Event crews, police and network repair teams need a camera or a small radio held over one spot for hours. A battery drone comes down every half hour. They need a tethered quadcopter drone system: a ground station, its aircraft and the cable that feeds it.

One person carries the station from a vehicle over wet, uneven ground and sets the system up by hand. Mud, puddles and long grass are normal, so the aircraft needs a clean place to start and land. Some sites have no mains. The crew also charge their handheld devices at the station. If power from the ground fails, the aircraft must come down under control. Someone standing beside the station must be able to stop it without reaching under a turning rotor.

This is a premium product: reliability counts for more than price, but the volume is small. Processes and suppliers are open.

| Target | Limit |
|---|---|
| Volume | 200 systems a year |
| Working height above station | 45 m |
| Climb and descent | 1.5 m/s |
| Payload on the aircraft's back | 0.2 kg |
| Mains supply | 230 V, 1,500 W |
| Flight without mains | 2 h |
| Ground power lost | controlled landing from 45 m |
| Camera view | straight down to 30° above level, 50° to each side |
| Handheld devices charged by USB-C | 3 at once |
| Station packed, without aircraft | 550 x 450 x 250 mm |
| Whole system | 20 kg |
| Clearance under the standing station | 100 mm |
| Setting up | no tools |
| Environment | outdoors, showers and dust |
| Stop control | reachable outside the rotors |

---

**What 45 m of cable costs in lift and power**

1. *Lift.* The aircraft's budget is 1.0 kg with its power module. I size for 1.2 kg, because printed shells can come out heavy. The tether weighs 460 g for 55 m, so 45 m hang at 0.38 kg. (1.2 + 0.2 + 0.38) x 9.81 = 17.5 N, plus up to 3.8 N of winch pull, makes 21.3 N, or 5.3 N a rotor.
2. *Rotors.* A 274 mm disc has 0.059 m². Ideal power is 5.3^1.5 / √(2 x 1.2 x 0.059) = 32 W, or 54 W at 60% efficiency. The motor gives 0.095 N·m at 698 rad/s, which is 66 W. Four rotors at 75% motor efficiency, with electronics, draw about 300 W.
3. *Voltage.* A 2.4 mm tether has room for about 0.3 mm² a core, so 110 m of copper is 6.4 Ω. At 48 V, 300 W is 6.3 A and would lose 40 V. At 400 V it is 0.75 A and loses 5 V. The tether runs at 400 V, and a converter in the aircraft makes 16.7 V.
4. *Two sources.* A 1,500 W mains supply or a boost converter on a 48 V, 24 Ah battery feeds the tether through a contactor and an insulation monitor.
5. *Ground power lost.* A 520 mAh reserve battery floats on the 16.7 V, at about 83% charge. Under load it gives about 14.5 V: 0.52 x 0.83 x 14.5 = 6.3 Wh, which is 75 s at 300 W. Descent at 2 m/s takes 23 s.

**One box that is also the landing place**

6. *Landing on the lid.* A separate pad would lie in the mud, and the tether would drag sideways to it. Landing on the station keeps the cable vertical. The price is size: the front feet stand about 350 mm apart, so the case is 444 mm long at its seam.
7. *Bought case.* A mould for a box this size does not pay at 200 a year. A catalogue polypropylene case comes with its openings cut.
8. *Legs that pull off.* Fixed legs would make the packed station about 346 mm high. Four 20 mm carbon tubes plug into corner brackets, held by magnets, and stow level under the case. Each carries 17.8 x 9.81 / 4 = 44 N. The bracket bolts clamp through aluminium sleeves to an aluminium base plate, so no plastic holds their preload.

**Paying out without slack or drag**

9. *Drum.* Six layers on an 80 mm core, 90 mm wide, hold over 60 m. A servo motor through a 20:60 belt gives 0.9 N·m. At the full coil's 54 mm radius, 3.8 N and half as much again for friction need 0.31 N·m. At 2,800°/s the innermost layer still runs at 2.0 m/s.
10. *Level wind.* It must move 2.4 mm a turn, 19 mm/s at full speed; its stepper and lead screw give 40 mm/s and 40 N. Its 90 mm stroke matches the drum.
11. *Dancer.* Reading tension from motor current fails: 1 N at the coil is 0.018 N·m at the motor, lost in belt and bearing friction. Instead the tether loops under a sprung pulley with 45 mm of travel. Two springs of 0.062 N/mm, compressed 16 to 61 mm, hold each strand at 1.0 to 3.8 N.
12. *Outlet.* The tether leaves through a trumpet of 7.2 mm radius, three times its diameter. Its wiper floats with 0.2 mm of clearance, so it adds hardly any drag to what the dancer feels.

**An aircraft that folds, and pulls from its middle**

13. *Arms.* They fold on detent hinge cartridges, without tools. The tether hooks on where the motor diagonals cross, so its pull hardly tilts the aircraft.
14. *Power module.* It slides in from behind. Everything at 400 V sits in a sealed base whose lid is the heat sink's plate; the fan blows outside that seal. At 2 K/W, 16 W of loss gives 32 K.
15. *Gimbal.* Three direct-drive motors with hollow shafts. A 110 g head 3 mm out of balance needs 0.11 x 9.81 x 0.003 = 0.003 N·m against a rated 0.02.

**Hands, rotors and 400 V**

16. The stop button sits in the middle of the rear wall. At the button the lane between the rear rotors is about 30 mm wide to each side, and it widens behind it; the button's radius is 20 mm. A flat hand needs more, so the button must move into a box on a lead, set up clear of the discs and above grass and puddles, and stowed for carrying. Its stand, its lead's way through the wall and its place in the packed station are still to be worked out. The button cuts winch, level wind and tether. The aircraft still has its reserve, so it is told to stop its rotors on the lid, or to land. In case the radio fails, the flight computer does the same unasked when the reserve's gauge shows the tether dead: on the lid it stops the rotors at once, and from the air it lands by itself. Waiting for the reserve's own cut-off would leave them turning on the lid for 30 s. The lid needs two spanners to open, because it guards the winch.
17. The USB flap opens only 45°, which keeps it below the blades. Hands at its sockets are under the rotors, so these must move into the same box.

**How 200 a year are made**

- Aircraft shells, arms, leg brackets and the dancer's tower and slider: sintered PA12. It takes their undercuts without tools; bearing and hinge seats are reamed.
- Blades: moulded glass-filled nylon. At 800 of each hand a year, a thin repeatable aerofoil earns its mould.
- Base plate, cheeks, trays, landing plate: laser-cut 5052 aluminium, folded where needed.
- Drum hubs, housings, outlet, shaft: turned. Heat sinks and the level wind's acetal carriage: milled.
- Rubber feet: moulded. Pads and gaskets: cut foam. Circuit boards: FR4, soldered and varnished.
- Bought: case, motors, bearings, belt, slip ring, supplies, batteries, switches, cameras, flight computer.

**Wires**

- Leads crossing the station run in one clipped harness in front of the dancer tower and along the shelf, never over the drum.
- Earth and USB feed cross the lid's hinge in one clamped 240 mm loop; the open lid needs 170 mm.
- Phase wires pass through the arms, gimbal leads through the hollow shafts.

**Building and servicing it**

1. Fit filter, clip and handle to the tub.
2. Build winch, dancer tower, fans and supplies on the base plate, on the bench.
3. Lower this frame onto the sleeves; fit the wall switches; bolt the brackets through the floor. The fan collars are foam wedges, 6 mm thick at the top and 3.7 mm at the bottom, because the tub's walls lean: a flat collar of 5 mm would leave up to 0.7 mm open at the top, and air would bypass the wall openings. The wall squeezes the wedges by 0.3 mm all round.
4. Clamp the battery, then pin and bolt the finished lid.
5. Build arms and gimbal into the chassis, close the shells, slide in the module, fit the propellers.
6. A worn tether is changed at a terminal on the drum's flange, with the lid open.

**Verdicts**

- 45 m: met by the cable; 55 m less five turns on the drum and the runs at both ends leaves about 53 m. The lift at that height is to be tested with the payload.
- 1.5 m/s: winch met, 2.0 m/s; aircraft's climb to be tested.
- 0.2 kg payload: to be tested with the aluminium seats in. Without their weight I estimate 0.087 N·m at a front rotor, of 0.095. The top shell has nothing to hold the payload yet, and must get a mount.
- 230 V, 1,500 W: met. Hovering and charging together draw about 600 W.
- 2 h without mains: 1,152 Wh / 370 W = 3.1 h with USB unused, and 1,152 / 490 = 2.4 h with its 120 W; to be tested.
- Landing on reserve: 75 s against 23 s; to be tested, also without radio and with the winch stopped, when the tether falls slack. The stop on the lid without radio is to be tested too.
- Camera: met by the gimbal's travel, -90° to +35°, and 60° to each side, but for the upper corners. Looking up and sideways at once, it would see through a front rotor's disc, so there the flight computer keeps the gimbal ahead and turns the aircraft, and turns it back before landing. Ahead and 30° up, a lens 15 mm off the middle looks past discs that begin 46 mm off it.
- USB-C: met in number, four ports, which share about 120 W (2.5 A at 48 V); missed while rotors turn, because hands at the sockets are under them.
- Packed size: met without the box, 468 x 382 x 222 mm; whether the box stows within the limit is still to be checked.
- Mass: to be weighed with the box and the aluminium seats. Adding up the pieces without them, I estimate and rate 17.8 kg with the case at 1.9 kg; a case of 3 kg would make that 18.9 kg.
- Clearance: met, 125 mm under the brackets.
- One person, uneven ground: carrying is to be tried; the station alone weighs about 16.8 kg, without the box. The legs have one length, so the lid slopes with the ground, and the steepest slope for a landing must be worked out.
- No tools: met for legs, arms and tether, which plug in, fold out and clip on by hand. The box and the payload's mount must manage without them too.
- Showers and dust: to be tested. The station's controller and the speed controller are varnished, but the motors are open.
- Stop control: met only for a hand held upright, so missed; a flat hand, about 90 mm wide, would reach under the edges of both discs. The other wall switches lie under a rear rotor and are for rotors at rest.
- 200 a year: the processes suit it; not costed.

**What I accept or still doubt**

- At rated torque without rotor wash, I estimate 140 °C in the stators and 135 °C in the nylon arm seats. A long hover must settle this before release. Soft nylon could let a motor go over people's heads, so the seats must be aluminium and reach back to nylon that the hover shows to stay cool, which costs some lift.
- The speed controller's 10 V regulator may reach 135 °C in still air. If it fails the aircraft falls, so it must give way to a cooler type, tested with the blower off.
- A front arm forced past its open stop yields from about 35 N at the motor, by estimate. A hand can push harder, and a weakened arm could fail in flight, so its stop and root must be made stronger.
- The gimbal motors' rated torque looks high for their size; 0.005 N·m would still do.
- Until the sockets move into the box, the flap leaves only about 40 mm over them.
- The top and bottom outlet slots reach about 13 mm past the round fan collar. Some air will pass round the fan there, and dust can come in unfiltered, so the slots must be shortened to end inside the collar.

The model still lacks the box, the aluminium seats, the cooler regulator, the payload's mount, the stronger stops and roots of the front arms, and the shorter slots. All must be in before release.

design.py (build123d, millimetres) builds the pieces and their assembly, and ends with product, the parts list, where each made piece names the folder of its shop programs. Its other words: bodies: what moves as one, the first standing still; joins: how the copies of a body hold; joints: a tree, each at 0 in the pose drawn; stops: copies that meet at the end of a range; couples: gears, screws, belts and cables; springs: their two ends; cables: drawn only; order: each copy with the way it comes from, and how far; show: about six seconds of the product at work; yearly: how many are made in a year; spec: the ratings, loads, sizes and flows of such a product; drives: what moves each axis; tools: tool points with their payload; unit: two parts of one bought reducer or screw. Part 1 of 5:

FILE: design.py
"""Tethered quadcopter system: a power station with a winch in a hard case on four legs, and a folding aircraft on its lid.

The handle and the aircraft's nose point to -x; the aircraft's left side is -y.
"""

import math
from functools import cache

from build123d import *


X, Y, Z = Vector(1, 0, 0), Vector(0, 1, 0), Vector(0, 0, 1)
SIDES = (-1, 1)

# Case: a catalogue hard case of type 5000, whose supplier cuts its openings and cuts back its ribs to drawing. Tub and lid have their origin in the middle of the seam.
SEAM_Z = 286
CASE_X, CASE_Y, CASE_R = 160, 222, 18  # half sizes of the wall at the seam, and its corner
CASE_WALL, CASE_DRAFT = 3, 1.5
TUB_DEPTH, TUB_EDGE = 132, 12
LID_HEIGHT, LID_EDGE = 52, 14
RIM, TUB_RIM_HEIGHT, LID_RIM_HEIGHT, RIM_SEAM = 10, 11, 13.5, 1
GROOVE, GROOVE_DEPTH, TONGUE, TONGUE_HEIGHT = (0.2, 6.4), 8.5, (1.6, 5), 4.1  # out from the wall
GASKET_SQUEEZE, DRAIN_D, PRESS = 1.6, 7, 0.1  # PRESS: how much smaller a hole in plastic is than what is pressed into it
RIB_ROOT, RIB_DRAFT = 4.2, 0.55
END_RIB_X, END_RIB_HEIGHT, LID_RIB_TOP = (-136, -90, -45, 0, 45, 90, 136), 5, 55
LATCH_RIB_Y, HANDLE_RIB_Y, FRONT_RIB_X = (130, 176), (57.5, 87), -187
RIB_GAP = ((-150, -12.8), (-240, -10.2), (-240, -98.2), (-150, -95.6))  # where the latch ribs give way to filter and vent
FILTER_GAP_Y, VENT_GAP_Y = (-196, -108), (107, 172)
VENT_Y, VENT_TOP, VENT_PITCH, VENT_SLOT, VENT_SLOTS = (110, 171), -25, 9, 4.5, 8
FAN_Y, FAN_Z, FAN_BORE, FAN_SIZE, FAN_DEPTH, FAN_HOLES = 152, -56, 76, 80, 25, 71.5  # 80 mm fan pattern
FILTER_D, FILTER_RING_D, FILTER_DEPTH, FILTER_LUG_R, FILTER_LUG_ANGLES = 80, 88, 8, 46.5, (30, 150, 270)
VALVE_Z, VALVE_D = -40, 9
FRONT_HOLES, END_HOLE_X, END_HOLE_Z, WALL_HOLE = ((-203, -92), (-185, -16)), (25, 119), -16, 3
CATCH_X, CATCH_HEIGHT, NAME_PLATE = -176, 8, (-CASE_X - 12.5, 42)  # the name plate by its face and half its width
STRAP_POST_X, STRAP_POST_Z, STRAP_POST = -171, -105, (5, 49)
LID_BOLT_X, LID_BOLT_Y, LID_LUG_HEIGHT = -177, 185.5, 4.4
HINGE_X, HINGE_R, HINGE_PIN, LID_KNUCKLE_Y, LID_OPENS = 177, 6, 4, (135, 171), 100
HANDLE_X, HANDLE_Z, HANDLE_ARM_Y, HANDLE_WINDOWS = -171, -44, (60.5, 84), (-54, -32, -11, 11, 32, 54)
CLIP_X, CLIP_LENGTH, CLIP_SCREW_Z = -111, 71, (-24, -64)
STAND_X, STAND_Z = 195, (-14, -104)  # the hinge ribs are the feet on which the carried case is set down, 9 beyond the stop button
FLOOR_GAP, FLOOR_FEET = 4, ((0, -150), (-100, -56), (100, -56), (0, 28), (-100, 108), (100, 108))  # under the base plate
FLOOR_SLOT = (10, 8.2)  # each points to the middle, so that the floor grows with warmth and the frame still cannot shift
PORT_Y, HUB_CUT, HUB_SCREWS = -182, (72, 12), ((-42, 0), (42, 0))
WALL_UNITS = {  # sealed into the rear wall, the stop button in the lane between the rear rotors: y, z, thread and length behind the wall
    "Mains inlet": (-153, -92, 24, 28), "Battery switch": (-106, -76, 16, 28), "Main switch": (-153, -48, 16, 28),
    "High voltage switch": (-106, -42, 16, 28), "Stop button": (0, -102, 22, 34)}
CLAMP_EAR, PLATE_HOLE, PLATE_WASHER = 1.5, 4.2, (9, 3.2, 1)  # the landing plate's screws float in the lid
FLAP_X, FLAP_HINGE_Y, FLAP_HINGE_Z = 77, -139, 56
FLAP_LUG, FLAP_LUG_SCREWS, FLAP_PIN, FLAP_MAGNET = (5, 13, 8), ((0, -4), (0, 4)), 3, (6, 2)
FLAP_OPENS = 45  # its lip stays below the blades of the aircraft on the lid
PLATE_Y, PLATE_THICK, PLATE_SCREWS = 122, 1.5, ((-120, -104), (-120, 104), (125, -104), (125, 104))
PLATE_FOLDS, PLATE_BEND = ((141, 0), (-150, 0), (-166, -11), (-166, -23)), 2
PLATE_CHAMFER = 0.3  # round the face that hands meet
FOLD_SLOT, FOLD_SLOT_PITCH = (19, 4.4), 32
FOLD_SLOT_YS = [FOLD_SLOT_PITCH * k for k in range(-3, 4)]
PLATE_SLOT_Y, PLATE_SLOT, PLATE_SLOT_Z = 76, (24, 3), -17.5
OUTLET_X, OUTLET_THREAD, OUTLET_THREADED, OUTLET_SPACER, EARTH_TAG = -78, 16, 12.5, 20, 1.5
OUTLET_THROAT, OUTLET_TRUMPET = 6, 7.2  # the trumpet's radius is three tethers
WIPER, WIPER_SEAT = (9.7, 2.8, 2), (10, 4.2)  # it floats in its seat and clears the tether by 0.2 all round, so that the dancer feels no drag
WIPER_RING, WIPER_GROOVE = (10.6, 8.6, 0.8), (1.1, 2)  # the snap ring under it, and its groove from the seat's mouth

# Legs
LEG_X, LEG_Y, LEG_D, LEG_BORE, LEG_TOP = 170, 207, 20, 18, 174
BRACKET_D, BRACKET_Z, BRACKET_PAD, BRACKET_BOLTS = 25, (-29, 26), 8, ((32, 19), (46, 19))
BRACKET_WASHER, BOLT_SLEEVE, SLEEVE_FLANGE = (28, 14, 2), (8, 5.3), 13.6  # the bolts clamp metal only, and the sleeves are the bracket's dowels
FOOT_HEIGHT, FOOT_SOLE, LEG_MAGNET = 21, 4, (14, 6)
STOW_Z, STOW_SPAN, STOW_MAGNET = -16, (14, 27), (10, 2)

# Station inside, in the product's frame
BASE_Z, BASE_THICK, BASE_SIZE = 163, 2, (292, 412)  # BASE_Z is the plate's top
DRUM = Vector(80, 28, 240)
DRUM_CORE, DRUM_WALL, DRUM_WIDTH, DRUM_FLANGE, DRUM_SHEET, TIE_R, TIE_ANGLES = 80, 3, 90, 130, 2, 26, (30, 150, 270)
SHAFT_D, SHAFT_ENDS, SHAFT_BORE, LEAD_OUT_Y, LEAD_OUT_D, HUB_SCREW = 15, (-66, 82), 8, -31, 5, 51.5
DRUM_VENT_D, BARREL_SPAN = 12, (2 - DRUM_WIDTH / 2, DRUM_WIDTH / 2 - 2)
FLANGE_HOLE, FLANGE_EYE, TERMINAL_STUDS = 6, (43.2, 45), ((-14.5, 38), (14.5, 38))  # the tether's inner end; the eye by radius and angle
CHEEK_Y, CHEEK_THICK, CHEEK_FOOT, CHEEK_FOOT_Y, CHEEK_FOOT_HOLES = 57, 3, 21, 14, (-108, -30, 48)
HOUSING_D, HOUSING_PILOT, HOUSING_DEPTH, HOUSING_SCREW_R = 58, 36, 11, 24
WINCH_MOTOR, NEMA_23, NEMA_17 = (-97.2, -39), 47.1, 31  # from the drum's axis; the motors' screw squares
BELT_SLOT = (-1.5, 3)  # how far the winch motor slides toward the drum, to fit and tighten the belt
CLINCH_HOLE = 5.4  # for an M4 self-clinching nut
LEAD_SCREW, GUIDE_RODS, ROD_D, SCREW_LEAD = (-82, 32), ((-82, 6), (-38, -63)), 8, 8
CARRIAGE_WIDTH, EYE_Z, EYE_D, ROD_BORE, ROD_LENGTH = 24, 27, 8 - PRESS, 8.2, 2 * CHEEK_Y
NUT_BORE, NUT_SEAT, NUT_STEP, NUT_SCREWS, NUT_PILOT = 10.4, 6, 23, ((0, -8), (0, 8)), (2.3, 7.5)  # for a T8 flange nut
BELT_Y, BELT_PITCH, BELT_TEETH = 75.5, 3, (20, 60)  # HTD 3M
GUARD_SCREWS, GUARD_DEPTH, GUARD_EAR = ((24, -33), (-67, 5)), 24.5, 3
TETHER_D, TETHER_LAYERS, PULLEY_R = 2.4, 6, 14
TOWER = Vector(OUTLET_X, PULLEY_R, BASE_Z)
TOWER_SCREWS, TOWER_HEAD, TOP_PULLEY_Z = ((-24, -18), (-24, 8), (15, -5)), (112, 120), 122
TOWER_Y, TOWER_WALL, DRIP_HOLE, SENSOR_HOLE = 27, 3, 14, (-23, 92)
SWIVEL_BEARING, SWIVEL_SEAT, SWIVEL_SWING, SWIVEL_LUG = 32, 13.1, 40, 10  # above the top pulley; degrees each way
DANCER_Z, DANCER_HEIGHT, DANCER_TRAVEL, SENSOR_SCREW_Z = 26, 24, 45, (22, 74)
DANCER_ROD, DANCER_SLEEVE = (15, -18), 10.5  # one rod each side of the pulley's centre, so that the tether does not cock the slider
SPRING_WIRE, SPRING_D, SPRING_COILS, SPRING_FREE = 0.5, 7, 32, 90
SPRING_FITTED = TOWER_HEAD[0] - DANCER_Z - DANCER_HEIGHT / 2
FAN_BRACKET_X, FAN_SHEET, FAN_COLLAR, FAN_FOLDS, FAN_FOOT_HOLES = -151, 2, (86, 6), ((0, 6), (0, 0), (24, 0)), ((16, -16), (16, 16))
BATTERY_Y, BATTERY_SIZE, BATTERY_PAD, POST_X, POST_Y, TRAY_THICK = 160, (202, 88, 152), 5, 107, 28, 2
POST_D, POST_LENGTH = 10, BATTERY_SIZE[2] + BATTERY_PAD + 2
SUPPLY_Y, SUPPLY_SIZE, SHELF_HEIGHT, SHELF_POSTS = -151, (216, 84, 62), 70, ((-100, -48), (-100, 48), (100, -48), (100, 48))
BOOST_X, BOOST_SIZE, CHARGER_X, CHARGER_SIZE = -32, (124, 84, 44), 66, (56, 84, 40)
CONTACTOR, CONTACTOR_SIZE, FUSE_BLOCK, FUSE_BLOCK_SIZE = (-2, -76), (44, 34, 46), (-98, 78), (60, 40, 30)
HARNESS_POSTS, HARNESS_SCREWS, HARNESS_D = ((-139, 62), (-139, -4)), ((-18, 48), (40, 48)), (12, 9)  # P-clips lead the harness in front of the winch and along the shelf
STOP_WAY, STOP_WAY_D = (53, -58), 11  # the stop button's leads cross the slip ring cheek here, from the drum's axis
MONITOR, MONITOR_SIZE = (52, -76), (50, 34, 30)
CONTROLLER, CONTROLLER_SIZE, CONTROLLER_LIFT = (-98, -56), (92, 84), 8
CONTROLLER_PLUGS = {"J1": (-26, -35), "J2": (-40, -26), "J3": (-40, -14), "J4": (40, 12), "J5": (40, 25), "J6": (-6, 36), "J7": (40, -20), "J8": (12, 36), "J9": (14, -36),
                    "J10": (2.5, -36), "J11": (-24, 36)}
BOARD_THICK = 1.6

# Aircraft. Its pieces are measured from a datum on its centre line, 400 above the floor.
AIR = Vector(0, 0, 400)
SKIN = 1.4
FUSELAGE = (  # x, top, then (y, z) of roof edge, cheek, seam, waist, flank and belly edge, and the belly's z
    (-171, 54, (15, 53.5), (22, 49), (23, 39), (20, 26), (20, -16), (13, -29), -29),
    (-167, 58, (19, 57), (28, 51), (29.5, 38), (26, 26), (26, -17), (18, -29), -29),
    (-158, 60, (22, 59), (34, 53), (35.5, 38), (31, 26), (31, -18), (23, -29), -29),
    (-140, 62.5, (24, 61), (38, 54), (40, 37), (34, 26), (35, -19), (27, -29), -29),
    (-118, 64, (25, 62.5), (40, 54), (42, 37), (36, 26), (37, -20), (29, -29), -29),
    (-88, 65, (25, 63), (40, 53), (42, 37), (36, 26), (37, -20), (29, -29), -29),
    (-64, 64, (23, 62), (40, 44), (41.5, 36), (34.5, 25), (36, -17), (29, -25), -25),
    (-30, 62, (21, 60), (39, 43), (40, 36), (33.5, 25), (36, -17), (29, -25), -25),
    (-6, 59, (22, 57.5), (38, 43), (39.5, 36), (33.5, 25), (36, -17), (29, -25), -25),
    (12, 56, (26, 54.5), (37.5, 47), (39, 36), (34, 25), (36, -17), (29, -25), -25),
    (33, 52.5, (28, 51.5), (37, 46), (38.5, 36), (35, 25), (35.5, -17), (29, -25), -25),
    (41, 50, (25, 49), (33, 44), (34, 35), (33, 25), (33, -15), (27, -22), -22))
FRONT_SHOULDER = (  # its cheek leans in, and stays outside the rotor's disc
    (-124, 26, (26, 26), (32, 19), (32, 6), (26, 1), 1),
    (-113, 31, (35, 31), (43, 23), (46, 1), (39, -4), -4),
    (-98, 32, (37, 32), (52, 23), (55, -3), (48, -7), -7),
    (-80, 30, (35, 30), (48, 20), (48, 2), (41, -3), -3),
    (-60, 24, (26, 24), (31, 20), (31, 11), (26, 8), 8))
REAR_SHOULDER = (
    (-10, 8, (26, 8), (32, 4), (32, 1), (28, -1), -1),
    (8, 14, (32, 14), (45, 5), (46, 1), (43, -1), -1),
    (26, 16, (33, 16), (48, 6), (49, 1), (46, -1), -1),
    (40, 13, (31, 13), (42, 5), (43, 1), (40, -1), -1))
SHELL_SEAM = ((-180, 39.5), (50, 36))
BAY_CEILING, BAY_R = ((-180, 36.5), (-140, 35), (-124, 29), (-95, 27)), 50
DECK_Z, BOARD_SEAT = 33, 39
SLEEVE_X, SLEEVE_Y, SLEEVE_FLOOR = -40, 25, -3  # the module's bay
SHELL_SCREWS, SHELL_SCREW_Y = ((-122, 34), (-45, 32.5), (19, 32)), 34
POST_TOPS = (((40.6, 41), (39.6, 50), (26.8, 50)), ((39, 41), (37.5, 44.2), (26.8, 50)), ((37, 41), (36.6, 45), (26.8, 47)))
NOSE_SEAM = -146
FISHEYES, FISHEYE_WAY, FISHEYE_D = (Vector(-166, -33, 48), Vector(37, -37, 45)), (Vector(-0.6, -0.8, 0), Vector(0.6, -0.8, 0)), 14
DOME_X, DOME_TOP, BEACON_X, BEACON_Z = 10, 86, -95, 68
BELLY_Z, BELLY_X, BELLY_SCREWS = -25.5, (-68, 3), ((-63, -20), (-63, 20), (-2, -20), (-2, 20))
DOWN_EYES, BELLY_BAY = (-51, -21), (-59, -13)
NOSE_SLOT, FLANK_HOLE, POD_HOLE, SMALL_HOLE = ((-167.5, -162), (-14, 14)), (-109, -9), (11.5, -6), 2.6
COMPUTER_X, COMPUTER_SIZE, COMPUTER_THICK, BLOWER_X = -86, (68, 48), 3, -15
SOCKET_SIZE = (2, 4.3, 2.9)  # JST SH, side entry: how much wider it is than its ways at 1 mm pitch, its depth and its height
FRONT_SOCKETS = {"pan": (-10, 4), "camera": (0, 9), "gimbal": (10, 4)}  # y and ways
REAR_SOCKETS = {"antenna": (-12.8, 4), "gauge": (-6.2, 3), "downward": (2, 7), "speed controller": (11.7, 6)}
SIDE_SOCKETS = {"5 V": (-1.5, 2), "front fisheye": (4.5, 4), "front light": (10.5, 2), "rear light": (15.5, 2), "rear fisheye": (21.5, 4)}  # x and ways, on each side
END_NOTCH, SIDE_NOTCH, NOTCH_R = (27, 16.5), (-5, 26, 17), 3.5  # the heat sink leaves the sockets free
SINK_BASE, SINK_HEIGHT, SINK_FIN_X, SINK_FINS, SINK_PITCH, SINK_FIN = 2, 14, (4, 26), 7, 5, 1.5
ESC_X, ESC_SIZE, ESC_PLUGS = -5, (70, 50), {"J1": (-31, 0), "J6": (-30.5, 12.2)}
ESC_BRIDGES, PHASE_PADS = ((-15.8, -11.5), (-15.8, 11.5), (15.8, -11.5), (15.8, 11.5)), ((-4.8, 10.6), (0, 10.6), (4.8, 10.6))
WIRE_PITCH, WIRE_HOLE, PHASE_HOLE = 7.2, 3, 1.2  # for soldered leads
PHASE_WIRE, PHASE_BUNDLE, WIRE_BORE = 1.35, 2.9, 4.2  # 0.5 mm2 in thin PTFE, three of them, and their way with the light's lead
LATCH, LATCH_ROOT, LATCH_BARB, LATCH_LEAF = (33, 20), 2, 1.4, 2.1
WIRE_WAYS, GROMMET_HOLE = ((-63, -29), (-63, 29), (6, -29.6), (6, 29.6)), 6  # through the deck to the arms
BALL_STOP, CLIP_RING = Vector(OUTLET_X, 0, -42), Vector(-96, 19, -37.5)
BELLY_EYE, BELLY_LUG = Vector(-7, 0, -34), (8, 4)  # the tether pulls under the middle of the rotors

# Arms, left side; the right ones are their mirror images
FRONT_HINGE, FRONT_MOTOR, FRONT_SOLE = Vector(-97, -45, 12), Vector(-158, -177, -3), SEAM_Z + LID_RIB_TOP - AIR.Z
REAR_HINGE, REAR_MOTOR, REAR_SOLE = Vector(20, -47, -12), Vector(129, -158, -12), SEAM_Z + LID_HEIGHT - AIR.Z
FRONT_WAY, REAR_WAY = (FRONT_MOTOR - 7 * Z - FRONT_HINGE).normalized(), (REAR_MOTOR - 7 * Z - REAR_HINGE).normalized()
FRONT_FOLDED, REAR_FOLDED = Vector(1, -0.2, 0.02).normalized(), Vector(-1, -0.2, 0).normalized()
FRONT_FOLDS = FRONT_WAY.get_angle(FRONT_FOLDED)
ARM_WALL, ARM_ROOT, KNUCKLE_HEIGHT, MOTOR_CANT, ARM_REST, ARM_SEAM = 2, 16, 14, 1.5, 108, 22
FRONT_CARTRIDGE, REAR_CARTRIDGE, LEAD_IN = (8, 7), 9, 0.4  # spindle and barrel of the detent hinges
WIRE_WINDOW = ((20, 150), (20, 205), (17, 245), (10, 262))  # from the fuselage to a front knuckle, by radius and angle; its far edge lies 60 degrees past the folded arm's lip
WIRE_MOUTH, WIRE_LANE, ARM_SOLID = (95, 235, 262), (3, 7), 22  # the knuckle's mouth by its angles, the radii of the wires' way round the hinge, and the solid root
HINGE_KEY, HINGE_KEY_ANGLE = (2, 1.2), 290  # clocks the front detents
REAR_BARREL_END, HINGE_SCREW_Z, HINGE_SCREW_R = 4.5, (-11, 2.2), 8.3  # a screw in spindle and barrel clocks and holds the rear ones
FRONT_POD = (  # depth, length, width, corner, and how far the section lies inboard
    (0, 28, 28, 13.6, 0), (4, 30, 29, 14, 0), (9, 32, 29, 13.5, 0), (13, 27, 24, 11, 0.3), (18, 20, 16, 7, 0.7),
    (26, 17, 13, 5.5, 1.1), (44, 13.5, 10.5, 4.2, 2), (60, 10.5, 8, 3.2, 2.6))
REAR_POD = (
    (0, 28, 28, 13.6, 0), (4, 30, 29, 14, 0), (8, 31, 29, 13.5, 0), (11.5, 25, 23, 10.5, -0.5), (15.5, 16, 14, 6, -1.5),
    (23, 13.5, 11.5, 5, -2), (40, 10.5, 8.5, 3.5, -1.5), (56, 8, 7, 3, -1))
FRONT_GUSSET = ((7.5, 40), (12, 27), (15.5, 17.5), (20, 12.5), (28, 8))  # blends the leg into the arm: depth, and how far it reaches inboard
REAR_GUSSET = ((11.5, 42), (14.5, 21), (16.5, 11), (20, 6.6), (27, 2.6))
GUSSET_WIDTH, POD_COLLAR, POD_BUMP = 7, (2.2, 130), (18, 15.5, 2.2)  # the collar's height and angle; the bump's place and radius
MOTOR_D, MOTOR_HEIGHT, MOTOR_SCREW_R, POD_FLOOR = 28, 18, 10.4, 3
BLADE_PIVOT, BLADE_ROOT, HUB_BASE, HUB_POST, HUB_CAP, HUB_BORE = 9, 3, 4.5, 3.3, 1, 4
BLADE = (  # out from the pivot: leading edge, chord, pitch angle, thickness, rise of the leading edge
    (-12, 4, 8, 0, 2.6, 0.2), (7, 4, 8, 0, 2.6, 0.2), (14, 6, 13, 8, 2.6, 1.2), (24, 8.8, 22, 21, 2.4, 3.4), (38, 10, 26, 22, 2.1, 4.4), (70, 9, 22, 15.5, 1.7, 5),
    (100, 6, 16, 11.5, 1.3, 5.4), (118, 2.5, 11, 10, 1.1, 5.4), (128, -2, 4, 9, 0.9, 5))
BLADE_EDGE, BLADE_EYE, BLADE_FOLDS = 0.8, 9.4, (-118, 126)
PROPELLER_ANGLES = {"front left": 28, "front right": 23, "rear left": 103, "rear right": 85}
BLADE_SWINGS = ((0, 0), (0, 18), (0, 0), (0, 0))

# Gimbal
PAN, TILT = Vector(-148, 0, 34), Vector(-162, 0, -11)
PAN_MOTOR, ROLL_MOTOR, GIMBAL_SCREW_R = (20, 10), (20, 9), 6  # diameter and length
PAN_HOLE, PAN_SWAY, PAN_STOP = 25, 1.5, 65  # in the bay's ceiling, the room for the lugs to sway on the dampers, and the angle at which they stop
PAN_LUG = ((10.5, 15), (8, 22), (-5, 3.5))  # one each side of the pan arm's cable groove: radii, angles and heights
YOKE_BACK, YOKE_EYE_Y, TILT_SEAT = (33.5, 37.5), (35.2, 44), 11.1
TILT_STATOR_SEAT, TILT_ROTOR_SEAT, TILT_PIVOT_SEAT, WINDOW_PLAY = 19.1, 18.1, 5.1, 0.25
DAMPERS, DAMPER_HEIGHT = ((-6, -17), (-6, 17), (16, -17), (16, 17)), 6
CAMERA = (
    (-19, 26, (20, 25.5), (27, 17), (26, -14), (17, -27.5), -28),
    (-12, 31, (21, 30), (29, 18), (29, -16), (18, -29.5), -30),
    (0, 33.5, (21, 32), (30, 18), (30, -16), (19, -31.5), -32),
    (14, 29.8, (20, 29), (29, 17), (29, -15), (18, -28.5), -29.2),
    (23, 20, (15.5, 19), (23.5, 10.5), (23.5, -9.5), (14, -18), -19),
    (27, 10, (10, 9.5), (16, 5), (16, -5), (10, -9.5), -10))
CAMERA_SPLIT, CAMERA_SCREWS, CAMERA_HOLE = 14.5, ((-23, -2), (23, -2)), (5, 18)
CAMERA_PADS = ((1, 20), (-14, 4.8), (9.8, -16))  # the camera block is glued to these
ROUND_LENS, TELE_WINDOW, WIDE_WINDOW, RANGE_WINDOW = (15, 16), (-13, 16, 18, 15), (-5, -10, 24, 22), (15, -11, 5, 23)

# Air module
MODULE_Y, MODULE_FLOOR, MODULE_SOCKET, NOSE_END, PLUG_LENGTH = 30, -46, (74, -37.6), 54, 38
MODULE_SINK_X, MODULE_SINK_Z, MODULE_SINK_SIZE = 54, -30, (94, 60, 3)  # the heat sink's plate is the lid of the sealed base; its underside's z
MODULE = ((43, -27), (43, 4), (100, 4, 2), (100, -5), (107, -9, 2), (107, -34, 2), (101.3, -37), (101.3, -27))
MODULE_SCREWS, MODULE_POST, MODULE_LEDGE = [(x, side * 26.3) for x in (-31, 7, 40) for side in SIDES], 6, 11  # from the heat sink's middle
MODULE_BASE_WALL, MODULE_GASKET, MODULE_GASKET_GAP = 2.5, 2, 1.4  # the base's posts meet the plate when the foam is squeezed by 30%
MODULE_FIN_X, MODULE_FINS, MODULE_FIN, MODULE_FIN_GAP, MODULE_FIN_HEIGHT = (6.5, 46.5), 11, 1.2, 3, 16  # 0.015 m2 in the fan's air: 2 K a watt, 32 K at 16 W
MODULE_RIB, MODULE_RIB_HEIGHT = (-35, -27), 1.4  # thread for the two front screws
MODULE_FAN, MODULE_FAN_SIZE, MODULE_FAN_DEPTH, MODULE_FAN_HOLES, MODULE_FAN_BORE = (75, 1), 40, 10, 32, 38  # x and top; 40 mm fan pattern
MODULE_SLOT_X, MODULE_SLOT_Z, MODULE_LOUVRE_Z = (58.5, 66), [2 - 1.7 * k for k in range(5)], [-13 - 4 * k for k in range(5)]
MODULE_GROMMETS = ((-5.5, 16, 6, 3.5), (-5.5, -16, 6, 3.5), (3, 16, 4, 1.6))  # x, y, hole and lead
POWER_BUTTON, POWER_BUTTON_Z = (12, 16), 18  # its hole and its length behind the wall
LATCH_POCKET, LATCH_DRAIN = 4.1, 5  # the room into which a leaf bends, walled off from the nose, and the slit under it
MODULE_CAP, CAP_SCREWS, RESERVE_SIZE = 4, ((-19.5, 15), (19.5, 15)), (66, 26, 17)
RESERVE_PAD, RESERVE_ROOM = (50, 20, 5), 3.5  # foam holds the reserve battery down, and lets it swell by a tenth
BAY_Z, BAY_BLADES = 22, ((-7, 2), (-3, 0.8), (0, 0.8), (3, 0.8), (7, 2))  # y and thickness: minus, clock, module present, data, plus
BRICK_SIZE, BRICK_SCREW_X, BRICK_LIFT, CONVERTER_SIZE = (63, 23, 7), 24, 1.5, (82, 40)
CONVERTER_IN, CONVERTER_OUT, CONVERTER_NOTCH = (37, 8), ((-5.5, -16), (-5.5, 16)), (11, 29, 10)  # the board hangs upside down; its notch lies behind the tether's socket
CONVERTER_FAN, FAN_WIRE_HOLE = ((-14, -17.5), (-17, -17.5)), 0.8
BRICK_PINS = {1: ((29.5, 5.5), (29.5, -5.5)), 2: ((-29.5, 3), (-29.5, 8), (-29.5, -3), (-29.5, -8))}  # by diameter


# ---------------------------------------------------------------- features

CUT, KEEP = Mode.SUBTRACT, Mode.INTERSECT
PLANES = {"x": (Plane.YZ, X), "y": (Plane.XZ, Y), "z": (Plane.XY, Z)}


def polar(r, angle):
    return r * math.cos(math.radians(angle)), r * math.sin(math.radians(angle))


def square(a, b=None):
    """The four corners of a rectangle about the origin."""
    return [(u * a / 2, v * (b or a) / 2) for u in SIDES for v in SIDES]


def facing(at, way, x=None):
    """The place whose z points along way."""
    way = Vector(way).normalized()
    return Plane(origin=at, x_dir=x or (X if abs(way.Z) > 0.999999 else Z.cross(way)), z_dir=way).location


def other_side(v):
    return Vector(v.X, -v.Y, v.Z)


def outline(points):
    """A flat face through corners (u, v) or (u, v, radius)."""
    corners, ends, edges = [Vector(p[:2]) for p in points], [], []
    for k, (p, corner) in enumerate(zip(points, corners)):
        back, on = (corners[k - 1] - corner).normalized(), (corners[(k + 1) % len(points)] - corner).normalized()
        r, half = p[2] if len(p) > 2 else 0, math.radians(back.get_angle(on)) / 2
        ends.append((corner + back * r / math.tan(half), corner + (back + on).normalized() * (r / math.sin(half) - r), corner + on * r / math.tan(half)))
    for k, (a, mid, b) in enumerate(ends):
        if (a - ends[k - 1][2]).length > 1e-6:
            edges.append(Edge.make_line(ends[k - 1][2], a))
        if (a - b).length > 1e-6:
            edges.append(Edge.make_three_point_arc(a, mid, b))
    return Face(Wire(edges))


def rectangle(us, vs, r=0):
    return [(us[0], vs[0], r), (us[1], vs[0], r), (us[1], vs[1], r), (us[0], vs[1], r)]


def about(centre, size):
    return centre - size / 2, centre + size / 2


def prism(axis, points, span, mode=Mode.ADD, at=Location()):
    """An outline extruded along an axis; its corners are (y, z), (x, z) or (x, y)."""
    plane, way = PLANES[axis]
    face = (at * Pos(way * min(span)) * plane.location) * outline(points)
    return extrude(face, abs(span[1] - span[0]), dir=(at * Pos(way)).position - at.position, mode=mode)


def block(xs, ys, zs, mode=Mode.ADD, r=0, at=Location()):
    return prism("z", rectangle(xs, ys, r), zs, mode, at)


def rounds(points, way, d, length, mode=Mode.ADD, at=Location()):
    """Round bosses, or holes, from each point along way."""
    return extrude([at * facing(p, way) * Face(Wire.make_circle(d / 2)) for p in points], length, mode=mode)


def holes(points, way, d, depth, at=Location()):
    return rounds(points, way, d, depth, CUT, at)


def level(points, z):
    return [(x, y, z) for x, y in points]


def turned(profile, mode=Mode.ADD, at=Location()):
    """A profile of (radius, z) or (radius, z, corner radius) revolved about z."""
    return revolve((at * Plane.XZ.location) * outline(profile), Axis.Z.located(at), mode=mode)


def ring(outer, inner, zs, mode=Mode.ADD, at=Location()):
    return turned(rectangle((inner / 2, outer / 2), zs), mode, at)


def sector(radii, angles, zs, mode=Mode.ADD, at=Location()):
    """A part of a ring."""
    return revolve((at * Rot(0, 0, angles[0]) * Plane.XZ.location) * outline(rectangle(radii, zs)), Axis.Z.located(at), angles[1] - angles[0], mode=mode)


def beside(points, gap, closed=False):
    """The polyline that runs at a gap to the left of this one."""
    points, out = [Vector(p[:2]) for p in points], []
    for k, p in enumerate(points):
        runs = [b - a for a, b, there in ((points[k - 1], p, closed or k), (p, points[(k + 1) % len(points)], closed or k < len(points) - 1)) if there]
        lefts = [Z.cross(run).normalized() for run in runs]
        mitre = (lefts[0] + lefts[-1]).normalized()
        out.append(tuple(p + mitre * gap / mitre.dot(lefts[0]))[:2])
    return out


def folded(path, thick, r):
    """The section of a bent sheet that has path as one face and its metal to the left of it."""
    turns = [0, *((Vector(b) - Vector(a)).cross(Vector(c) - Vector(b)).Z for a, b, c in zip(path, path[1:], path[2:])), 0]
    face = [(*p, turn and (r + thick if turn > 0 else r)) for p, turn in zip(path, turns)]
    back = [(*p, turn and (r if turn > 0 else r + thick)) for p, turn in zip(beside(path, thick), turns)]
    return face + back[::-1]


def eased(rows, count, along=(0, 1, 3)):
    """Rows at even steps, on curves that pass through the given ones and never overshoot them."""
    steps = [math.hypot(*(b[k] - a[k] for k in along)) for a, b in zip(rows, rows[1:])]
    rates = [[(v - u) / h for u, v in zip(a, b)] for a, b, h in zip(rows, rows[1:], steps)]
    slopes = [rates[0], *([2 * p * q / (p + q) if p * q > 0 else 0 for p, q in zip(a, b)] for a, b in zip(rates, rates[1:])), rates[-1]]
    out = []
    for i in range(count):
        s, k = i * sum(steps) / (count - 1), 0
        while k < len(steps) - 1 and s > steps[k]:
            s, k = s - steps[k], k + 1
        t, h = s / steps[k], steps[k]
        out.append([(1 + 2 * t) * (1 - t) ** 2 * a + t * (1 - t) ** 2 * h * p + t * t * (3 - 2 * t) * b + t * t * (t - 1) * h * q
                    for a, b, p, q in zip(rows[k], rows[k + 1], slopes[k], slopes[k + 1])])
    return out


@cache
def hull(rows, wall=0, count=22, blend=0.25):
    """A creased, symmetric body along x through rows (x, top, (y, z), ..., bottom), or with a wall the room inside it."""
    flat = eased([(r[0], r[1], *r[3], *r[2], *(v for p in r[4:-1] for v in p), r[-1]) for r in rows], count)
    sections = []
    for r in flat[1:-1] if wall else flat:
        half = [r[4:6], r[2:4], *zip(r[6:-1:2], r[7:-1:2])]
        corners = beside([(0, r[1]), *((-y, z) for y, z in half), (0, r[-1] - 0.05), *half[::-1]], wall, closed=True)
        points, edges = [Vector(r[0], y, z) for y, z in corners], []
        for a, b, c in zip(points[-1:] + points, points, points[1:] + points[:1]):
            edges += [Edge.make_bezier(b + (a - b) * blend, b, b + (c - b) * blend), Edge.make_line(b + (c - b) * blend, c + (b - c) * blend)]
        sections.append(Wire(edges))
    return Solid.make_loft(sections)


def tapered(sections, mode=Mode.ADD, ruled=True):
    """A loft through rounded rectangles (place, length, width, corner)."""
    return loft([place * outline(rectangle(about(0, a), about(0, b), r)) for place, a, b, r in sections], ruled=ruled, mode=mode)


# ---------------------------------------------------------------- case

LEAN = math.tan(math.radians(CASE_DRAFT))
FRONT_WALL = Pos(-CASE_X, 0, 0) * Rot(0, -CASE_DRAFT, 0)  # the tub's front face, at the seam
END_WALL = Pos(0, -CASE_Y, 0) * Rot(CASE_DRAFT, 0, 0)
REAR_WALL = Pos(CASE_X, 0, 0) * Rot(0, CASE_DRAFT, 0)
WALL_SEATS = {name: REAR_WALL * facing((0, y, z), X) for name, (y, z, _, _) in WALL_UNITS.items()}
FILTER = FRONT_WALL * facing((0, -FAN_Y, FAN_Z), -X, -Y)
LEG_BOLTS = [(a * (LEG_X - x), b * (LEG_Y - y)) for a in SIDES for b in SIDES for x, y in BRACKET_BOLTS]
FLAP_LUGS = [(side * (FLAP_X + 0.3 + FLAP_LUG[0] / 2), FLAP_HINGE_Y) for side in SIDES]
BRACKET_WASHER_AT = (sum(x for x, _ in BRACKET_BOLTS) / 2, BRACKET_BOLTS[0][1])
BRACKET_GRIP = BRACKET_PAD - BRACKET_WASHER[2]


@cache
def basin(out, start, end, edge=0, draft=CASE_DRAFT):
    """The case's outline, so far out from its wall, drawn from one height to another with draft and a rounded far edge."""
    with BuildPart(mode=Mode.PRIVATE) as body:
        with BuildSketch(Plane((0, 0, start), X, Z if end > start else -Z)):
            RectangleRounded(2 * (CASE_X + out), 2 * (CASE_Y + out), CASE_R + out)
        extrude(amount=abs(end - start), taper=draft)
        if edge:
            fillet(body.faces().sort_by(Axis.Z)[-1 if end > start else 0].edges(), edge)
    return body.part


def channel(span, start, end):
    """A band all round the case that narrows from start to end."""
    return basin(span[1], start, end) - basin(span[0] + LEAN * abs(end - start), end, start)


def rib(axis, at, profile):
    """A rib square to x or y, thickest at the seam."""
    root, tip = RIB_ROOT / 2, RIB_ROOT / 2 - 140 * math.tan(math.radians(RIB_DRAFT))
    section = [(at - root, 0), (at - tip, -140), (at + tip, -140), (at + root, 0), (at + tip, 140), (at - tip, 140)]
    return prism(axis, profile, about(at, 2 * RIB_ROOT), Mode.PRIVATE) & prism("y" if axis == "x" else "x", section, (-250, 250), Mode.PRIVATE)


def pocket(xs, ys, start, end, r=2, mode=Mode.ADD):
    """A drafted block or recess that narrows from start to end."""
    face = Pos(0, 0, start) * outline(rectangle(xs, ys, r))
    return extrude(face if (face.normal_at().Z > 0) == (end > start) else -face, abs(end - start), taper=CASE_DRAFT, mode=mode)


def bolt_lugs(way):
    """The lugs for the lid's bolts, the shelves between the handle's ribs and the catches between the latch ribs."""
    for side in SIDES:
        pocket((LID_BOLT_X - 6.5, -CASE_X - RIM + 2), sorted((side * (LID_BOLT_Y - 9), side * (LID_BOLT_Y + 6.5))), 0, way * LID_LUG_HEIGHT, 5)
        block((FRONT_RIB_X + 4, -CASE_X - 8), [side * y for y in HANDLE_RIB_Y], (0, way * CASE_WALL))
        block((CATCH_X + 1, -CASE_X - 8), [side * y for y in LATCH_RIB_Y], (0, way * CASE_WALL))
        pocket((CATCH_X, CATCH_X + CASE_WALL), sorted(side * y for y in LATCH_RIB_Y), 0, way * CATCH_HEIGHT, 0.5)


def drills(rows):
    for at, way, d, depth in rows:
        rounds([Vector(at) - way], way, d, depth + 1)


def rib_gap(span, mode=Mode.PRIVATE):
    return prism("y", RIB_GAP, span, mode)


TUB_HOLES = [  # (start, way, diameter, depth)
    *(((HANDLE_X, side * (HANDLE_RIB_Y[1] + 3), HANDLE_Z), -side * Y, HINGE_PIN, 36) for side in SIDES),
    *(((STRAP_POST_X, side * (LATCH_RIB_Y[1] + 2), STRAP_POST_Z), -side * Y, STRAP_POST[0] + 0.2, 52) for side in SIDES),
    *(((HINGE_X, side * (LATCH_RIB_Y[1] + 3), 0), -side * Y, HINGE_PIN, 52) for side in SIDES),
    *(((FILTER * Pos(*polar(FILTER_LUG_R, a), 0)).position, FRONT_WALL.x_axis.direction, 3.2, 5) for a in FILTER_LUG_ANGLES),
    *(((END_WALL * Pos(CLIP_X, 0, z)).position, END_WALL.y_axis.direction, 3.2, 5) for z in CLIP_SCREW_Z),
    ((FRONT_WALL * Pos(0, 0, VALVE_Z)).position, FRONT_WALL.x_axis.direction, VALVE_D, 7),
    ((0, 0, -TUB_DEPTH - 3), Z, DRAIN_D, 7),  # lets out what the tether brings in
    *(((FRONT_WALL * Pos(0, *at)).position, FRONT_WALL.x_axis.direction, WALL_HOLE, 5) for at in FRONT_HOLES),
    *(((END_WALL * Pos(x, 0, END_HOLE_Z)).position, END_WALL.y_axis.direction, WALL_HOLE, 5) for x in END_HOLE_X),
    *((seat.position, -seat.z_axis.direction, WALL_UNITS[name][2] + 0.5, 5) for name, seat in WALL_SEATS.items())]
LID_HOLES = [
    *(((HINGE_X, side * (LID_KNUCKLE_Y[1] + 3), 0), -side * Y, HINGE_PIN + 0.3, 44) for side in SIDES),
    *(((x + u, y + v, LID_HEIGHT), -Z, 2.4, 5) for x, y in FLAP_LUGS for u, v in FLAP_LUG_SCREWS),
    *((at, -Z, PLATE_HOLE, 5) for at in level(PLATE_SCREWS, LID_HEIGHT)),
    ((OUTLET_X, 0, LID_HEIGHT + 8), -Z, OUTLET_SPACER + 0.5, 12)]


def countersink(place):
    """For an M3 screw of ISO 10642, whose head lies flush at z = 0."""
    turned([(0, -6), (1.7, -6), (1.7, -1.66), (3.86, 0.5), (0, 0.5)], CUT, place)


def make_tub():
    floor, crest = CASE_WALL - TUB_DEPTH, CASE_Y + END_RIB_HEIGHT
    latch_rib = [(-140, 0), (FRONT_RIB_X, 0), (FRONT_RIB_X + 2, -TUB_DEPTH - 2, 20), (-146, -TUB_DEPTH - 2), (-140, -TUB_DEPTH + 1)]
    handle_rib = [(-150, 0), (FRONT_RIB_X + 1, 0), (FRONT_RIB_X + 2, -56, 10), (-150, -56)]
    hinge_rib = [(150, 0), (HINGE_X - HINGE_R, 0), (HINGE_X - HINGE_R + 0.1, HINGE_R, 5.8), (HINGE_X + HINGE_R - 0.1, HINGE_R, 5.8), (HINGE_X + HINGE_R, 0),
                 (STAND_X, STAND_Z[0], 8), (STAND_X, STAND_Z[1], 8), (150, STAND_Z[1] - 14)]
    ribs = [rib("y", side * y, profile) for side in SIDES for ys, profile in ((HANDLE_RIB_Y, handle_rib), (LATCH_RIB_Y, hinge_rib)) for y in ys]
    ribs += [rib("y", side * y, latch_rib) - [rib_gap(FILTER_GAP_Y), rib_gap(VENT_GAP_Y)] for side in SIDES for y in LATCH_RIB_Y]
    for x in END_RIB_X:
        sole = -TUB_DEPTH - 2.5 if abs(x) < END_RIB_X[-1] else -TUB_DEPTH + 0.3
        ribs += [rib("x", x, [(s * 185, 0), (s * crest, 0), (s * (crest + LEAN * sole), sole, TUB_EDGE), (s * 192, sole), (s * 185, floor - 1)]) for s in SIDES]
    with BuildPart() as tub:
        add(basin(RIM, 0, -TUB_RIM_HEIGHT, 2))
        add(basin(RIM - 3.2, -TUB_RIM_HEIGHT, -CASE_WALL), mode=CUT)
        pocket((NAME_PLATE[0], -150), about(0, 2 * NAME_PLATE[1]), 0, -21)  # name plate
        pocket((-CASE_X - 9.2, -150), (-39, 39), -21, -CASE_WALL, 1, CUT)
        bolt_lugs(-1)
        add([basin(0, 0, -TUB_DEPTH, TUB_EDGE), channel(TONGUE, 0, TONGUE_HEIGHT), *ribs])
        add(basin(-CASE_WALL, 0, floor, TUB_EDGE - CASE_WALL), mode=CUT)
        with BuildPart(mode=CUT):
            for k in range(VENT_SLOTS):
                prism("x", rectangle(VENT_Y, about(VENT_TOP - k * VENT_PITCH, VENT_SLOT), 2), (-165, -150))
            rounds([(-165, -FAN_Y, FAN_Z)], X, FAN_BORE, 15)
            for x, y in LEG_BOLTS:
                block(*(about(0, size) for size in FLOOR_SLOT), (-TUB_DEPTH, floor), r=FLOOR_SLOT[1] / 2, at=Pos(x, y) * Rot(0, 0, math.degrees(math.atan2(y, x))))
            rounds([(LID_BOLT_X, side * LID_BOLT_Y, 0) for side in SIDES], -Z, 6, 10)
            drills(TUB_HOLES)
    return tub.part


def make_lid():
    top, crest, inside = LID_RIB_TOP, CASE_Y + END_RIB_HEIGHT, LID_HEIGHT - CASE_WALL
    nose = [(FRONT_RIB_X, 0), (FRONT_RIB_X + 0.8, top, 27)]
    tail = polar(10.5, LID_OPENS - math.degrees(math.acos((CASE_X + RIM - 0.2 - HINGE_X) / 10.5)))  # meets the tub's rim when the lid stands open
    knuckle = [(150, 40), (HINGE_X + HINGE_R, 7, 4), (HINGE_X + HINGE_R + 0.2, 0), (HINGE_X + tail[0] + 0.2, 0), (HINGE_X + tail[0], tail[1]),
               (HINGE_X - HINGE_R + 0.3, -HINGE_R - 0.3, 5), (HINGE_X - HINGE_R, 0), (150, 0)]
    over_edge = [(crest, 0), (crest - LEAN * top, top, 16), (192, top), (186, LID_HEIGHT - 1), (186, 0)]
    under_flap = [(crest, 0), (crest - 1, 36), (CASE_Y - 3, 38), (CASE_Y - 3, 0)]
    ribs = []
    for side in SIDES:
        ribs += [rib("y", side * LATCH_RIB_Y[0], [*nose, (136, top), (144, LID_HEIGHT - 1), (144, 0)]),
                 rib("y", side * LATCH_RIB_Y[1], [*nose, (-112, top), (-104, LID_HEIGHT - 1), (-104, 0)])]
        ribs += [rib("y", side * y, [(-150, 0), (FRONT_RIB_X + 1, 0), (FRONT_RIB_X + 1.5, 27, 3), (-150, 27)]) for y in HANDLE_RIB_Y]
        ribs += [rib("y", side * y, knuckle) for y in LID_KNUCKLE_Y]
        ribs += [rib("x", x, [(side * p[0], *p[1:]) for p in (under_flap if side < 0 and abs(x) < FLAP_X else over_edge)]) for x in END_RIB_X]
    with BuildPart() as lid:
        add([basin(RIM, RIM_SEAM, LID_RIM_HEIGHT, 5), basin(RIM - RIM_SEAM, RIM_SEAM, 0)])
        pocket((NAME_PLATE[0] + 1, -150), about(0, 2 * NAME_PLATE[1]), 0, CATCH_HEIGHT)  # the strip over the name plate
        bolt_lugs(1)
        add([basin(0, 0, LID_HEIGHT, LID_EDGE), *ribs])
        add([basin(-CASE_WALL, 0, inside, LID_EDGE - CASE_WALL), channel(GROOVE, 0, GROOVE_DEPTH)], mode=CUT)
        block(about(0, HUB_CUT[0]), about(PORT_Y, HUB_CUT[1]), (inside, LID_HEIGHT), CUT, 2)  # for the USB outlet
        for x, y in HUB_SCREWS:
            countersink(Pos(x, PORT_Y + y, LID_HEIGHT))
        with BuildPart(mode=CUT):
            rounds([(LID_BOLT_X, side * LID_BOLT_Y, 0) for side in SIDES], Z, 6, LID_LUG_HEIGHT)
            drills(LID_HOLES)
    return lid.part


def make_lid_gasket():
    with BuildPart() as gasket:
        add(channel(GROOVE, 0, GROOVE_DEPTH))
        block((-250, 250), (-250, 250), (0, TONGUE_HEIGHT - GASKET_SQUEEZE), CUT)
    return gasket.part

def lid_plate_blank():
    """The landing plate, folded over the lid's front edge along two rows of slots."""
    with BuildPart() as plate:
        prism("y", folded(PLATE_FOLDS[::-1], PLATE_THICK, PLATE_BEND), (-PLATE_Y, PLATE_Y))
        for before, corner, after in zip(PLATE_FOLDS, PLATE_FOLDS[1:], PLATE_FOLDS[2:]):
            path = [tuple(Vector(corner) + (Vector(p) - Vector(corner)).normalized() * FOLD_SLOT[1] / 2)[:2] for p in (after, before)]
            path.insert(1, corner)
            with BuildPart(mode=CUT):
                for y in FOLD_SLOT_YS:
                    prism("y", beside(path, -1) + beside(path, 3)[::-1], about(y, FOLD_SLOT[0]))
        for side in SIDES:
            prism("x", rectangle(about(side * PLATE_SLOT_Y, PLATE_SLOT[0]), about(PLATE_SLOT_Z, PLATE_SLOT[1])), about(PLATE_FOLDS[-1][0], 4 * PLATE_THICK), CUT)
        holes(level(PLATE_SCREWS, 0), Z, 3.4, PLATE_THICK)
        holes([(OUTLET_X, 0, 0)], Z, OUTLET_THREAD + 0.4, PLATE_THICK)
    return plate.part


def make_lid_plate():
    """The edges that a hand meets are broken: the outer face's outline and slots, and the lip's inner edge."""
    with BuildPart() as plate:
        add(lid_plate_blank())
        underside = Wire.make_polygon([(x, 0, z) for x, z in PLATE_FOLDS], close=False)
        outer = plate.faces().filter_by(lambda f: all(underside.distance_to((v.X, 0, v.Z)) > 0.9 * PLATE_THICK for v in f.vertices()))
        edges = [e for f in outer for e in f.edges() if not e.is_closed and abs(e.length - PLATE_SLOT[1]) > 0.01]  # but for the holes and the short ends of the lip's slots
        inner = plate.edges().filter_by(Axis.Y).group_by(Axis.Z)[0].sort_by(Axis.X)[-1]
        chamfer([*(e for e in edges if edges.count(e) == 1), inner], PLATE_CHAMFER)
    return plate.part


OUTLET_END = -15
OUTLET = [(7, OUTLET_END), (8, OUTLET_END + 1), (8, 0), (19, 0), (19, 1.5), (12, 7, 5), (OUTLET_THROAT / 2, 7, OUTLET_TRUMPET), (OUTLET_THROAT / 2, OUTLET_END + WIPER_SEAT[1]),
          (WIPER_SEAT[0] / 2, OUTLET_END + WIPER_SEAT[1]), (WIPER_SEAT[0] / 2, OUTLET_END + 0.4), (WIPER_SEAT[0] / 2 + 0.4, OUTLET_END)]
WIPER_SECTION = [(WIPER[1] / 2 + 0.5, 0), (WIPER[0] / 2, 0), (WIPER[0] / 2, WIPER[2]), (WIPER[1] / 2 + 0.5, WIPER[2]), (WIPER[1] / 2, WIPER[2] - 0.5), (WIPER[1] / 2, 0.5)]


def make_outlet():
    """The trumpet through which the tether leaves, with a seat for its wiper and a groove for a snap ring for a bore of 10; its thread is M16 x 1.5."""
    with BuildPart() as outlet:
        turned(OUTLET)
        ring(WIPER_RING[0], WIPER_RING[1], [OUTLET_END + z for z in WIPER_GROOVE], CUT)
    return outlet.part


def make_tether_wiper():
    """It scrapes mud off the tether without gripping it."""
    with BuildPart() as wiper:
        turned(WIPER_SECTION)
    return wiper.part


def make_flap_lug():
    """Its origin is on the lid, under the flap's hinge. It is screwed on from inside."""
    width, length, height = FLAP_LUG
    with BuildPart() as lug:
        prism("x", [(-length / 2, 0), (length / 2, 0), (length / 2, height, 2), (-length / 2, height, 2)], about(0, width))
        holes([(-width / 2, 0, FLAP_HINGE_Z - LID_HEIGHT)], X, FLAP_PIN, width)
        holes(level(FLAP_LUG_SCREWS, 0), Z, 1.7, height - 1)
    return lug.part


FLAP_MAGNETS = [(x, PORT_Y + y - FLAP_HINGE_Y, LID_HEIGHT - FLAP_HINGE_Z) for x, y in HUB_SCREWS]  # on the USB outlet's screws


def make_port_flap():
    """Its origin is on its hinge."""
    lip, under = -CASE_Y - 2.5 - FLAP_HINGE_Y, LID_HEIGHT + 0.6 - FLAP_HINGE_Z
    heel = polar(6, FLAP_OPENS - math.degrees(math.asin((FLAP_HINGE_Z - LID_HEIGHT) / 6)))
    with BuildPart() as flap:
        prism("x", folded([(lip - 1, -20), (lip, under), (0, under)], 3, 13), (-FLAP_X, FLAP_X))
        prism("y", rectangle((-FLAP_X, FLAP_X), (-17, 10), 4), (lip - 10, 5), KEEP)
        rounds([(-FLAP_X, 0, 0)], X, 6.8, 2 * FLAP_X)
        for side in SIDES:
            prism("x", [(0, -2), heel, (heel[0], 2.5, 1), (0, 3)], about(side * 66, 10))  # stops the open flap
            block(about(side * 72, 4), (-60, -54), (under - 0.6, under + 1))  # rests on the lid
            holes([(side * FLAP_X, 0, 0)], -side * X, FLAP_PIN + 0.3, 9)
        holes(FLAP_MAGNETS, Z, FLAP_MAGNET[0] + 0.3, FLAP_MAGNET[1])
        with Locations((0, lip - 12.4, -10)):
            Sphere(11, mode=CUT)  # thumb dimple
    return flap.part


def make_handle():
    """Its origin is on its pins."""
    reach = -HANDLE_X - CASE_X + LEAN * (-HANDLE_Z - 11)  # the arms' toes meet the wall when it stands out square
    inner, outer = HANDLE_ARM_Y
    with BuildPart() as handle:
        for side in SIDES:
            prism("y", [(-11, reach), (0, reach - 0.6), (7, 6, 5), (7, -62), (-11, -62)], (side * inner, side * outer))
            block((-12, -5), (side * (inner + 3.5), side * (outer - 3.5)), (-56, reach + 1), CUT)
        with BuildSketch(Plane.YZ.offset(-11)):
            with BuildLine():
                ThreePointArc((-inner, -42), (0, -34), (inner, -42))
                Polyline((inner, -42), (inner, -58), (outer, -58), (outer, -62))
                ThreePointArc((outer, -62), (0, -68), (-outer, -62))
                Polyline((-outer, -62), (-outer, -58), (-inner, -58), (-inner, -42))
            make_face()
        extrude(amount=18)
        fillet(handle.edges().filter_by(GeomType.CIRCLE).filter_by(lambda e: e.length > 100 and e.center().Z > -45), 5)
        for y in HANDLE_WINDOWS:
            prism("x", rectangle(about(y, 10), (-61 + abs(y) / 20, -46 - abs(y) / 12), 1), (-12, 2), CUT)
            crown = -34 - 8 * (y / inner) ** 2
            groove = prism("y", rectangle((-12, 8), (crown - 5, crown + 2)), about(y, 1.5), Mode.PRIVATE)
            add(groove - prism("y", rectangle((-10.2, 6.2), (crown - 20, crown - 0.8), 4.2), about(y, 2), Mode.PRIVATE), mode=CUT)  # across the grip
        block((6, -HANDLE_X - CASE_X + LEAN * (52 - HANDLE_Z)), (-6, 6), (-58, -52))  # rests on the wall
        holes([(0, -outer, 0)], Y, HINGE_PIN + 0.3, 2 * outer)
    return handle.part


def make_filter_ring():
    lugs = level([polar(FILTER_LUG_R, a) for a in FILTER_LUG_ANGLES], 0)
    with BuildPart() as frame:
        turned([(FAN_BORE / 2, 0), (FILTER_RING_D / 2, 0), (FILTER_RING_D / 2, FILTER_DEPTH, 2), (FILTER_D / 2, FILTER_DEPTH), (FILTER_D / 2, 2), (FAN_BORE / 2, 2)])
        for a in FILTER_LUG_ANGLES:
            prism("z", [(FILTER_D / 2 + 1, -10), (FILTER_LUG_R + 3.5, -3.5, 5), (FILTER_LUG_R + 3.5, 3.5, 5), (FILTER_D / 2 + 1, 10)], (0, FILTER_DEPTH - 0.2), at=Rot(0, 0, a))
        for k in range(-3, 4):  # finger guard behind the pad
            block(about(10 * k, 2), about(0, 2 * math.sqrt((FAN_BORE / 2 + 2) ** 2 - (10 * k) ** 2)), (0, 2))
        holes(lugs, Z, 2.3, FILTER_DEPTH - 1)
    return frame.part


def make_filter_pad():
    with BuildPart() as pad:
        rounds([(0, 0, 0)], Z, FILTER_D + 0.6, FILTER_DEPTH - 2)
    return pad.part


def make_clip():
    """A T-slot on the end wall; its origin is on the wall at the seam."""
    with BuildPart() as clip:
        prism("x", [(0, -12), (-10.6, -12), (-10.6, 0), (-14, 0), (-14, -CLIP_LENGTH), (0, -CLIP_LENGTH)], (-22, 22))
        chamfer(clip.faces().sort_by(Axis.Y)[0].edges(), 0.8)
        for side in SIDES:
            block((side * 18, side * 23), (-6, 0), (-CLIP_LENGTH, 0), CUT)  # clears the ribs
        block((-4, 4), (-15, -10), (-56, 0), CUT)
        block((-9, 9), (-10.6, -7.6), (-56, -12), CUT)
        holes([(0, 0, z) for z in CLIP_SCREW_Z], -Y, 2.3, 7)
    return clip.part


def make_leg_bracket():
    """Its origin is on the leg's axis, level with the tub's underside."""
    low, high = BRACKET_Z
    ceiling, (floor, mouth) = LEG_TOP - SEAM_Z + TUB_DEPTH, STOW_SPAN
    with BuildPart() as bracket:
        turned([(0, low), (BRACKET_D / 2, low, 0.6), (BRACKET_D / 2, high, 1.2), (0, high)])
        prism("y", [(0, low + 0.6), (20, low + 0.6, 4), (38, -BRACKET_PAD), (38, 0), (0, 0)], (-10, 10))
        block((8, 53), (-6, 27), (-BRACKET_PAD, 0), r=3)
        rounds([(0, 0, STOW_Z)], Y, BRACKET_D - 1, mouth)  # takes the leg for stowing
        turned([(0, low), (LEG_D / 2 + 0.7, low), (LEG_D / 2 + 0.15, low + 1), (LEG_D / 2 + 0.15, ceiling), (LEG_MAGNET[0] / 2 + 0.05, ceiling),
                (LEG_MAGNET[0] / 2 + 0.05, high), (0, high)], CUT)
        holes([(0, mouth, STOW_Z)], -Y, LEG_D + 0.3, mouth - floor)
        holes([(0, floor, STOW_Z)], -Y, STOW_MAGNET[0] + 0.3, STOW_MAGNET[1])  # a magnet holds the stowed leg by its plug
        for side in SIDES:  # a sprung tongue with a ramp keeps it from rattling
            block((8, 13), STOW_SPAN, about(STOW_Z + side * 3.5, 0.8), CUT)
        prism("z", [(LEG_D / 2 + 0.3, 22), (LEG_D / 2 - 0.4, 24.5), (LEG_D / 2 + 0.3, mouth), (LEG_D / 2 + 1, 24.5)], about(STOW_Z, 3))
        holes(level(BRACKET_BOLTS, 0), -Z, BOLT_SLEEVE[0], BRACKET_PAD)
        block(about(BRACKET_WASHER_AT[0] + 3, BRACKET_WASHER[0] + 7), about(BRACKET_WASHER_AT[1] + 3, BRACKET_WASHER[1] + 7), (-BRACKET_PAD, -BRACKET_GRIP), CUT, 3)
    return bracket.part


def make_mirrored_leg_bracket():
    return mirror(make_leg_bracket(), Plane.XZ)


def make_bracket_washer():
    """It lies under both bolts of a bracket, and spreads the leg's pull over the nylon."""
    length, width, thick = BRACKET_WASHER
    with BuildPart() as washer:
        block(about(0, length), about(0, width), (0, thick), r=3)
        holes([(x - BRACKET_WASHER_AT[0], 0, 0) for x, _ in BRACKET_BOLTS], Z, 5.5, thick)
    return washer.part


SLEEVE_R, SLEEVE_END = BOLT_SLEEVE[0] / 2 - 0.02, -CASE_WALL - BRACKET_GRIP
BRACKET_SLEEVE = [(SLEEVE_R - 0.3, SLEEVE_END), (SLEEVE_R, SLEEVE_END + 0.3), (SLEEVE_R, 0), (SLEEVE_FLANGE / 2, 0), (SLEEVE_FLANGE / 2, FLOOR_GAP),
                  (BOLT_SLEEVE[1] / 2, FLOOR_GAP), (BOLT_SLEEVE[1] / 2, SLEEVE_END)]


def make_bracket_sleeve():
    """Its flange stands on the tub's floor and carries the base plate; its shank takes the bolt's preload past floor and bracket."""
    with BuildPart() as sleeve:
        turned(BRACKET_SLEEVE)
    return sleeve.part


LEG_PLUG = [(8.35, -8), (8.85, -7.5), (8.85, 0), (9.95, 0), (9.95, 1.5), (9.45, 2), (0, 2), (0, -8)]


def make_leg_plug():
    with BuildPart() as plug:
        turned(LEG_PLUG)
    return plug.part


FOOT = [(0, 0), (11.8, 0, 4), (12.2, 9, 10), (11.3, FOOT_HEIGHT), (LEG_D / 2 - 0.2, FOOT_HEIGHT), (LEG_D / 2 - 0.2, FOOT_SOLE), (0, FOOT_SOLE)]


def make_foot():
    with BuildPart() as foot:
        turned(FOOT)
    return foot.part


# ---------------------------------------------------------------- winch and frame

CHEEK_SOLE = BASE_Z - DRUM.Z
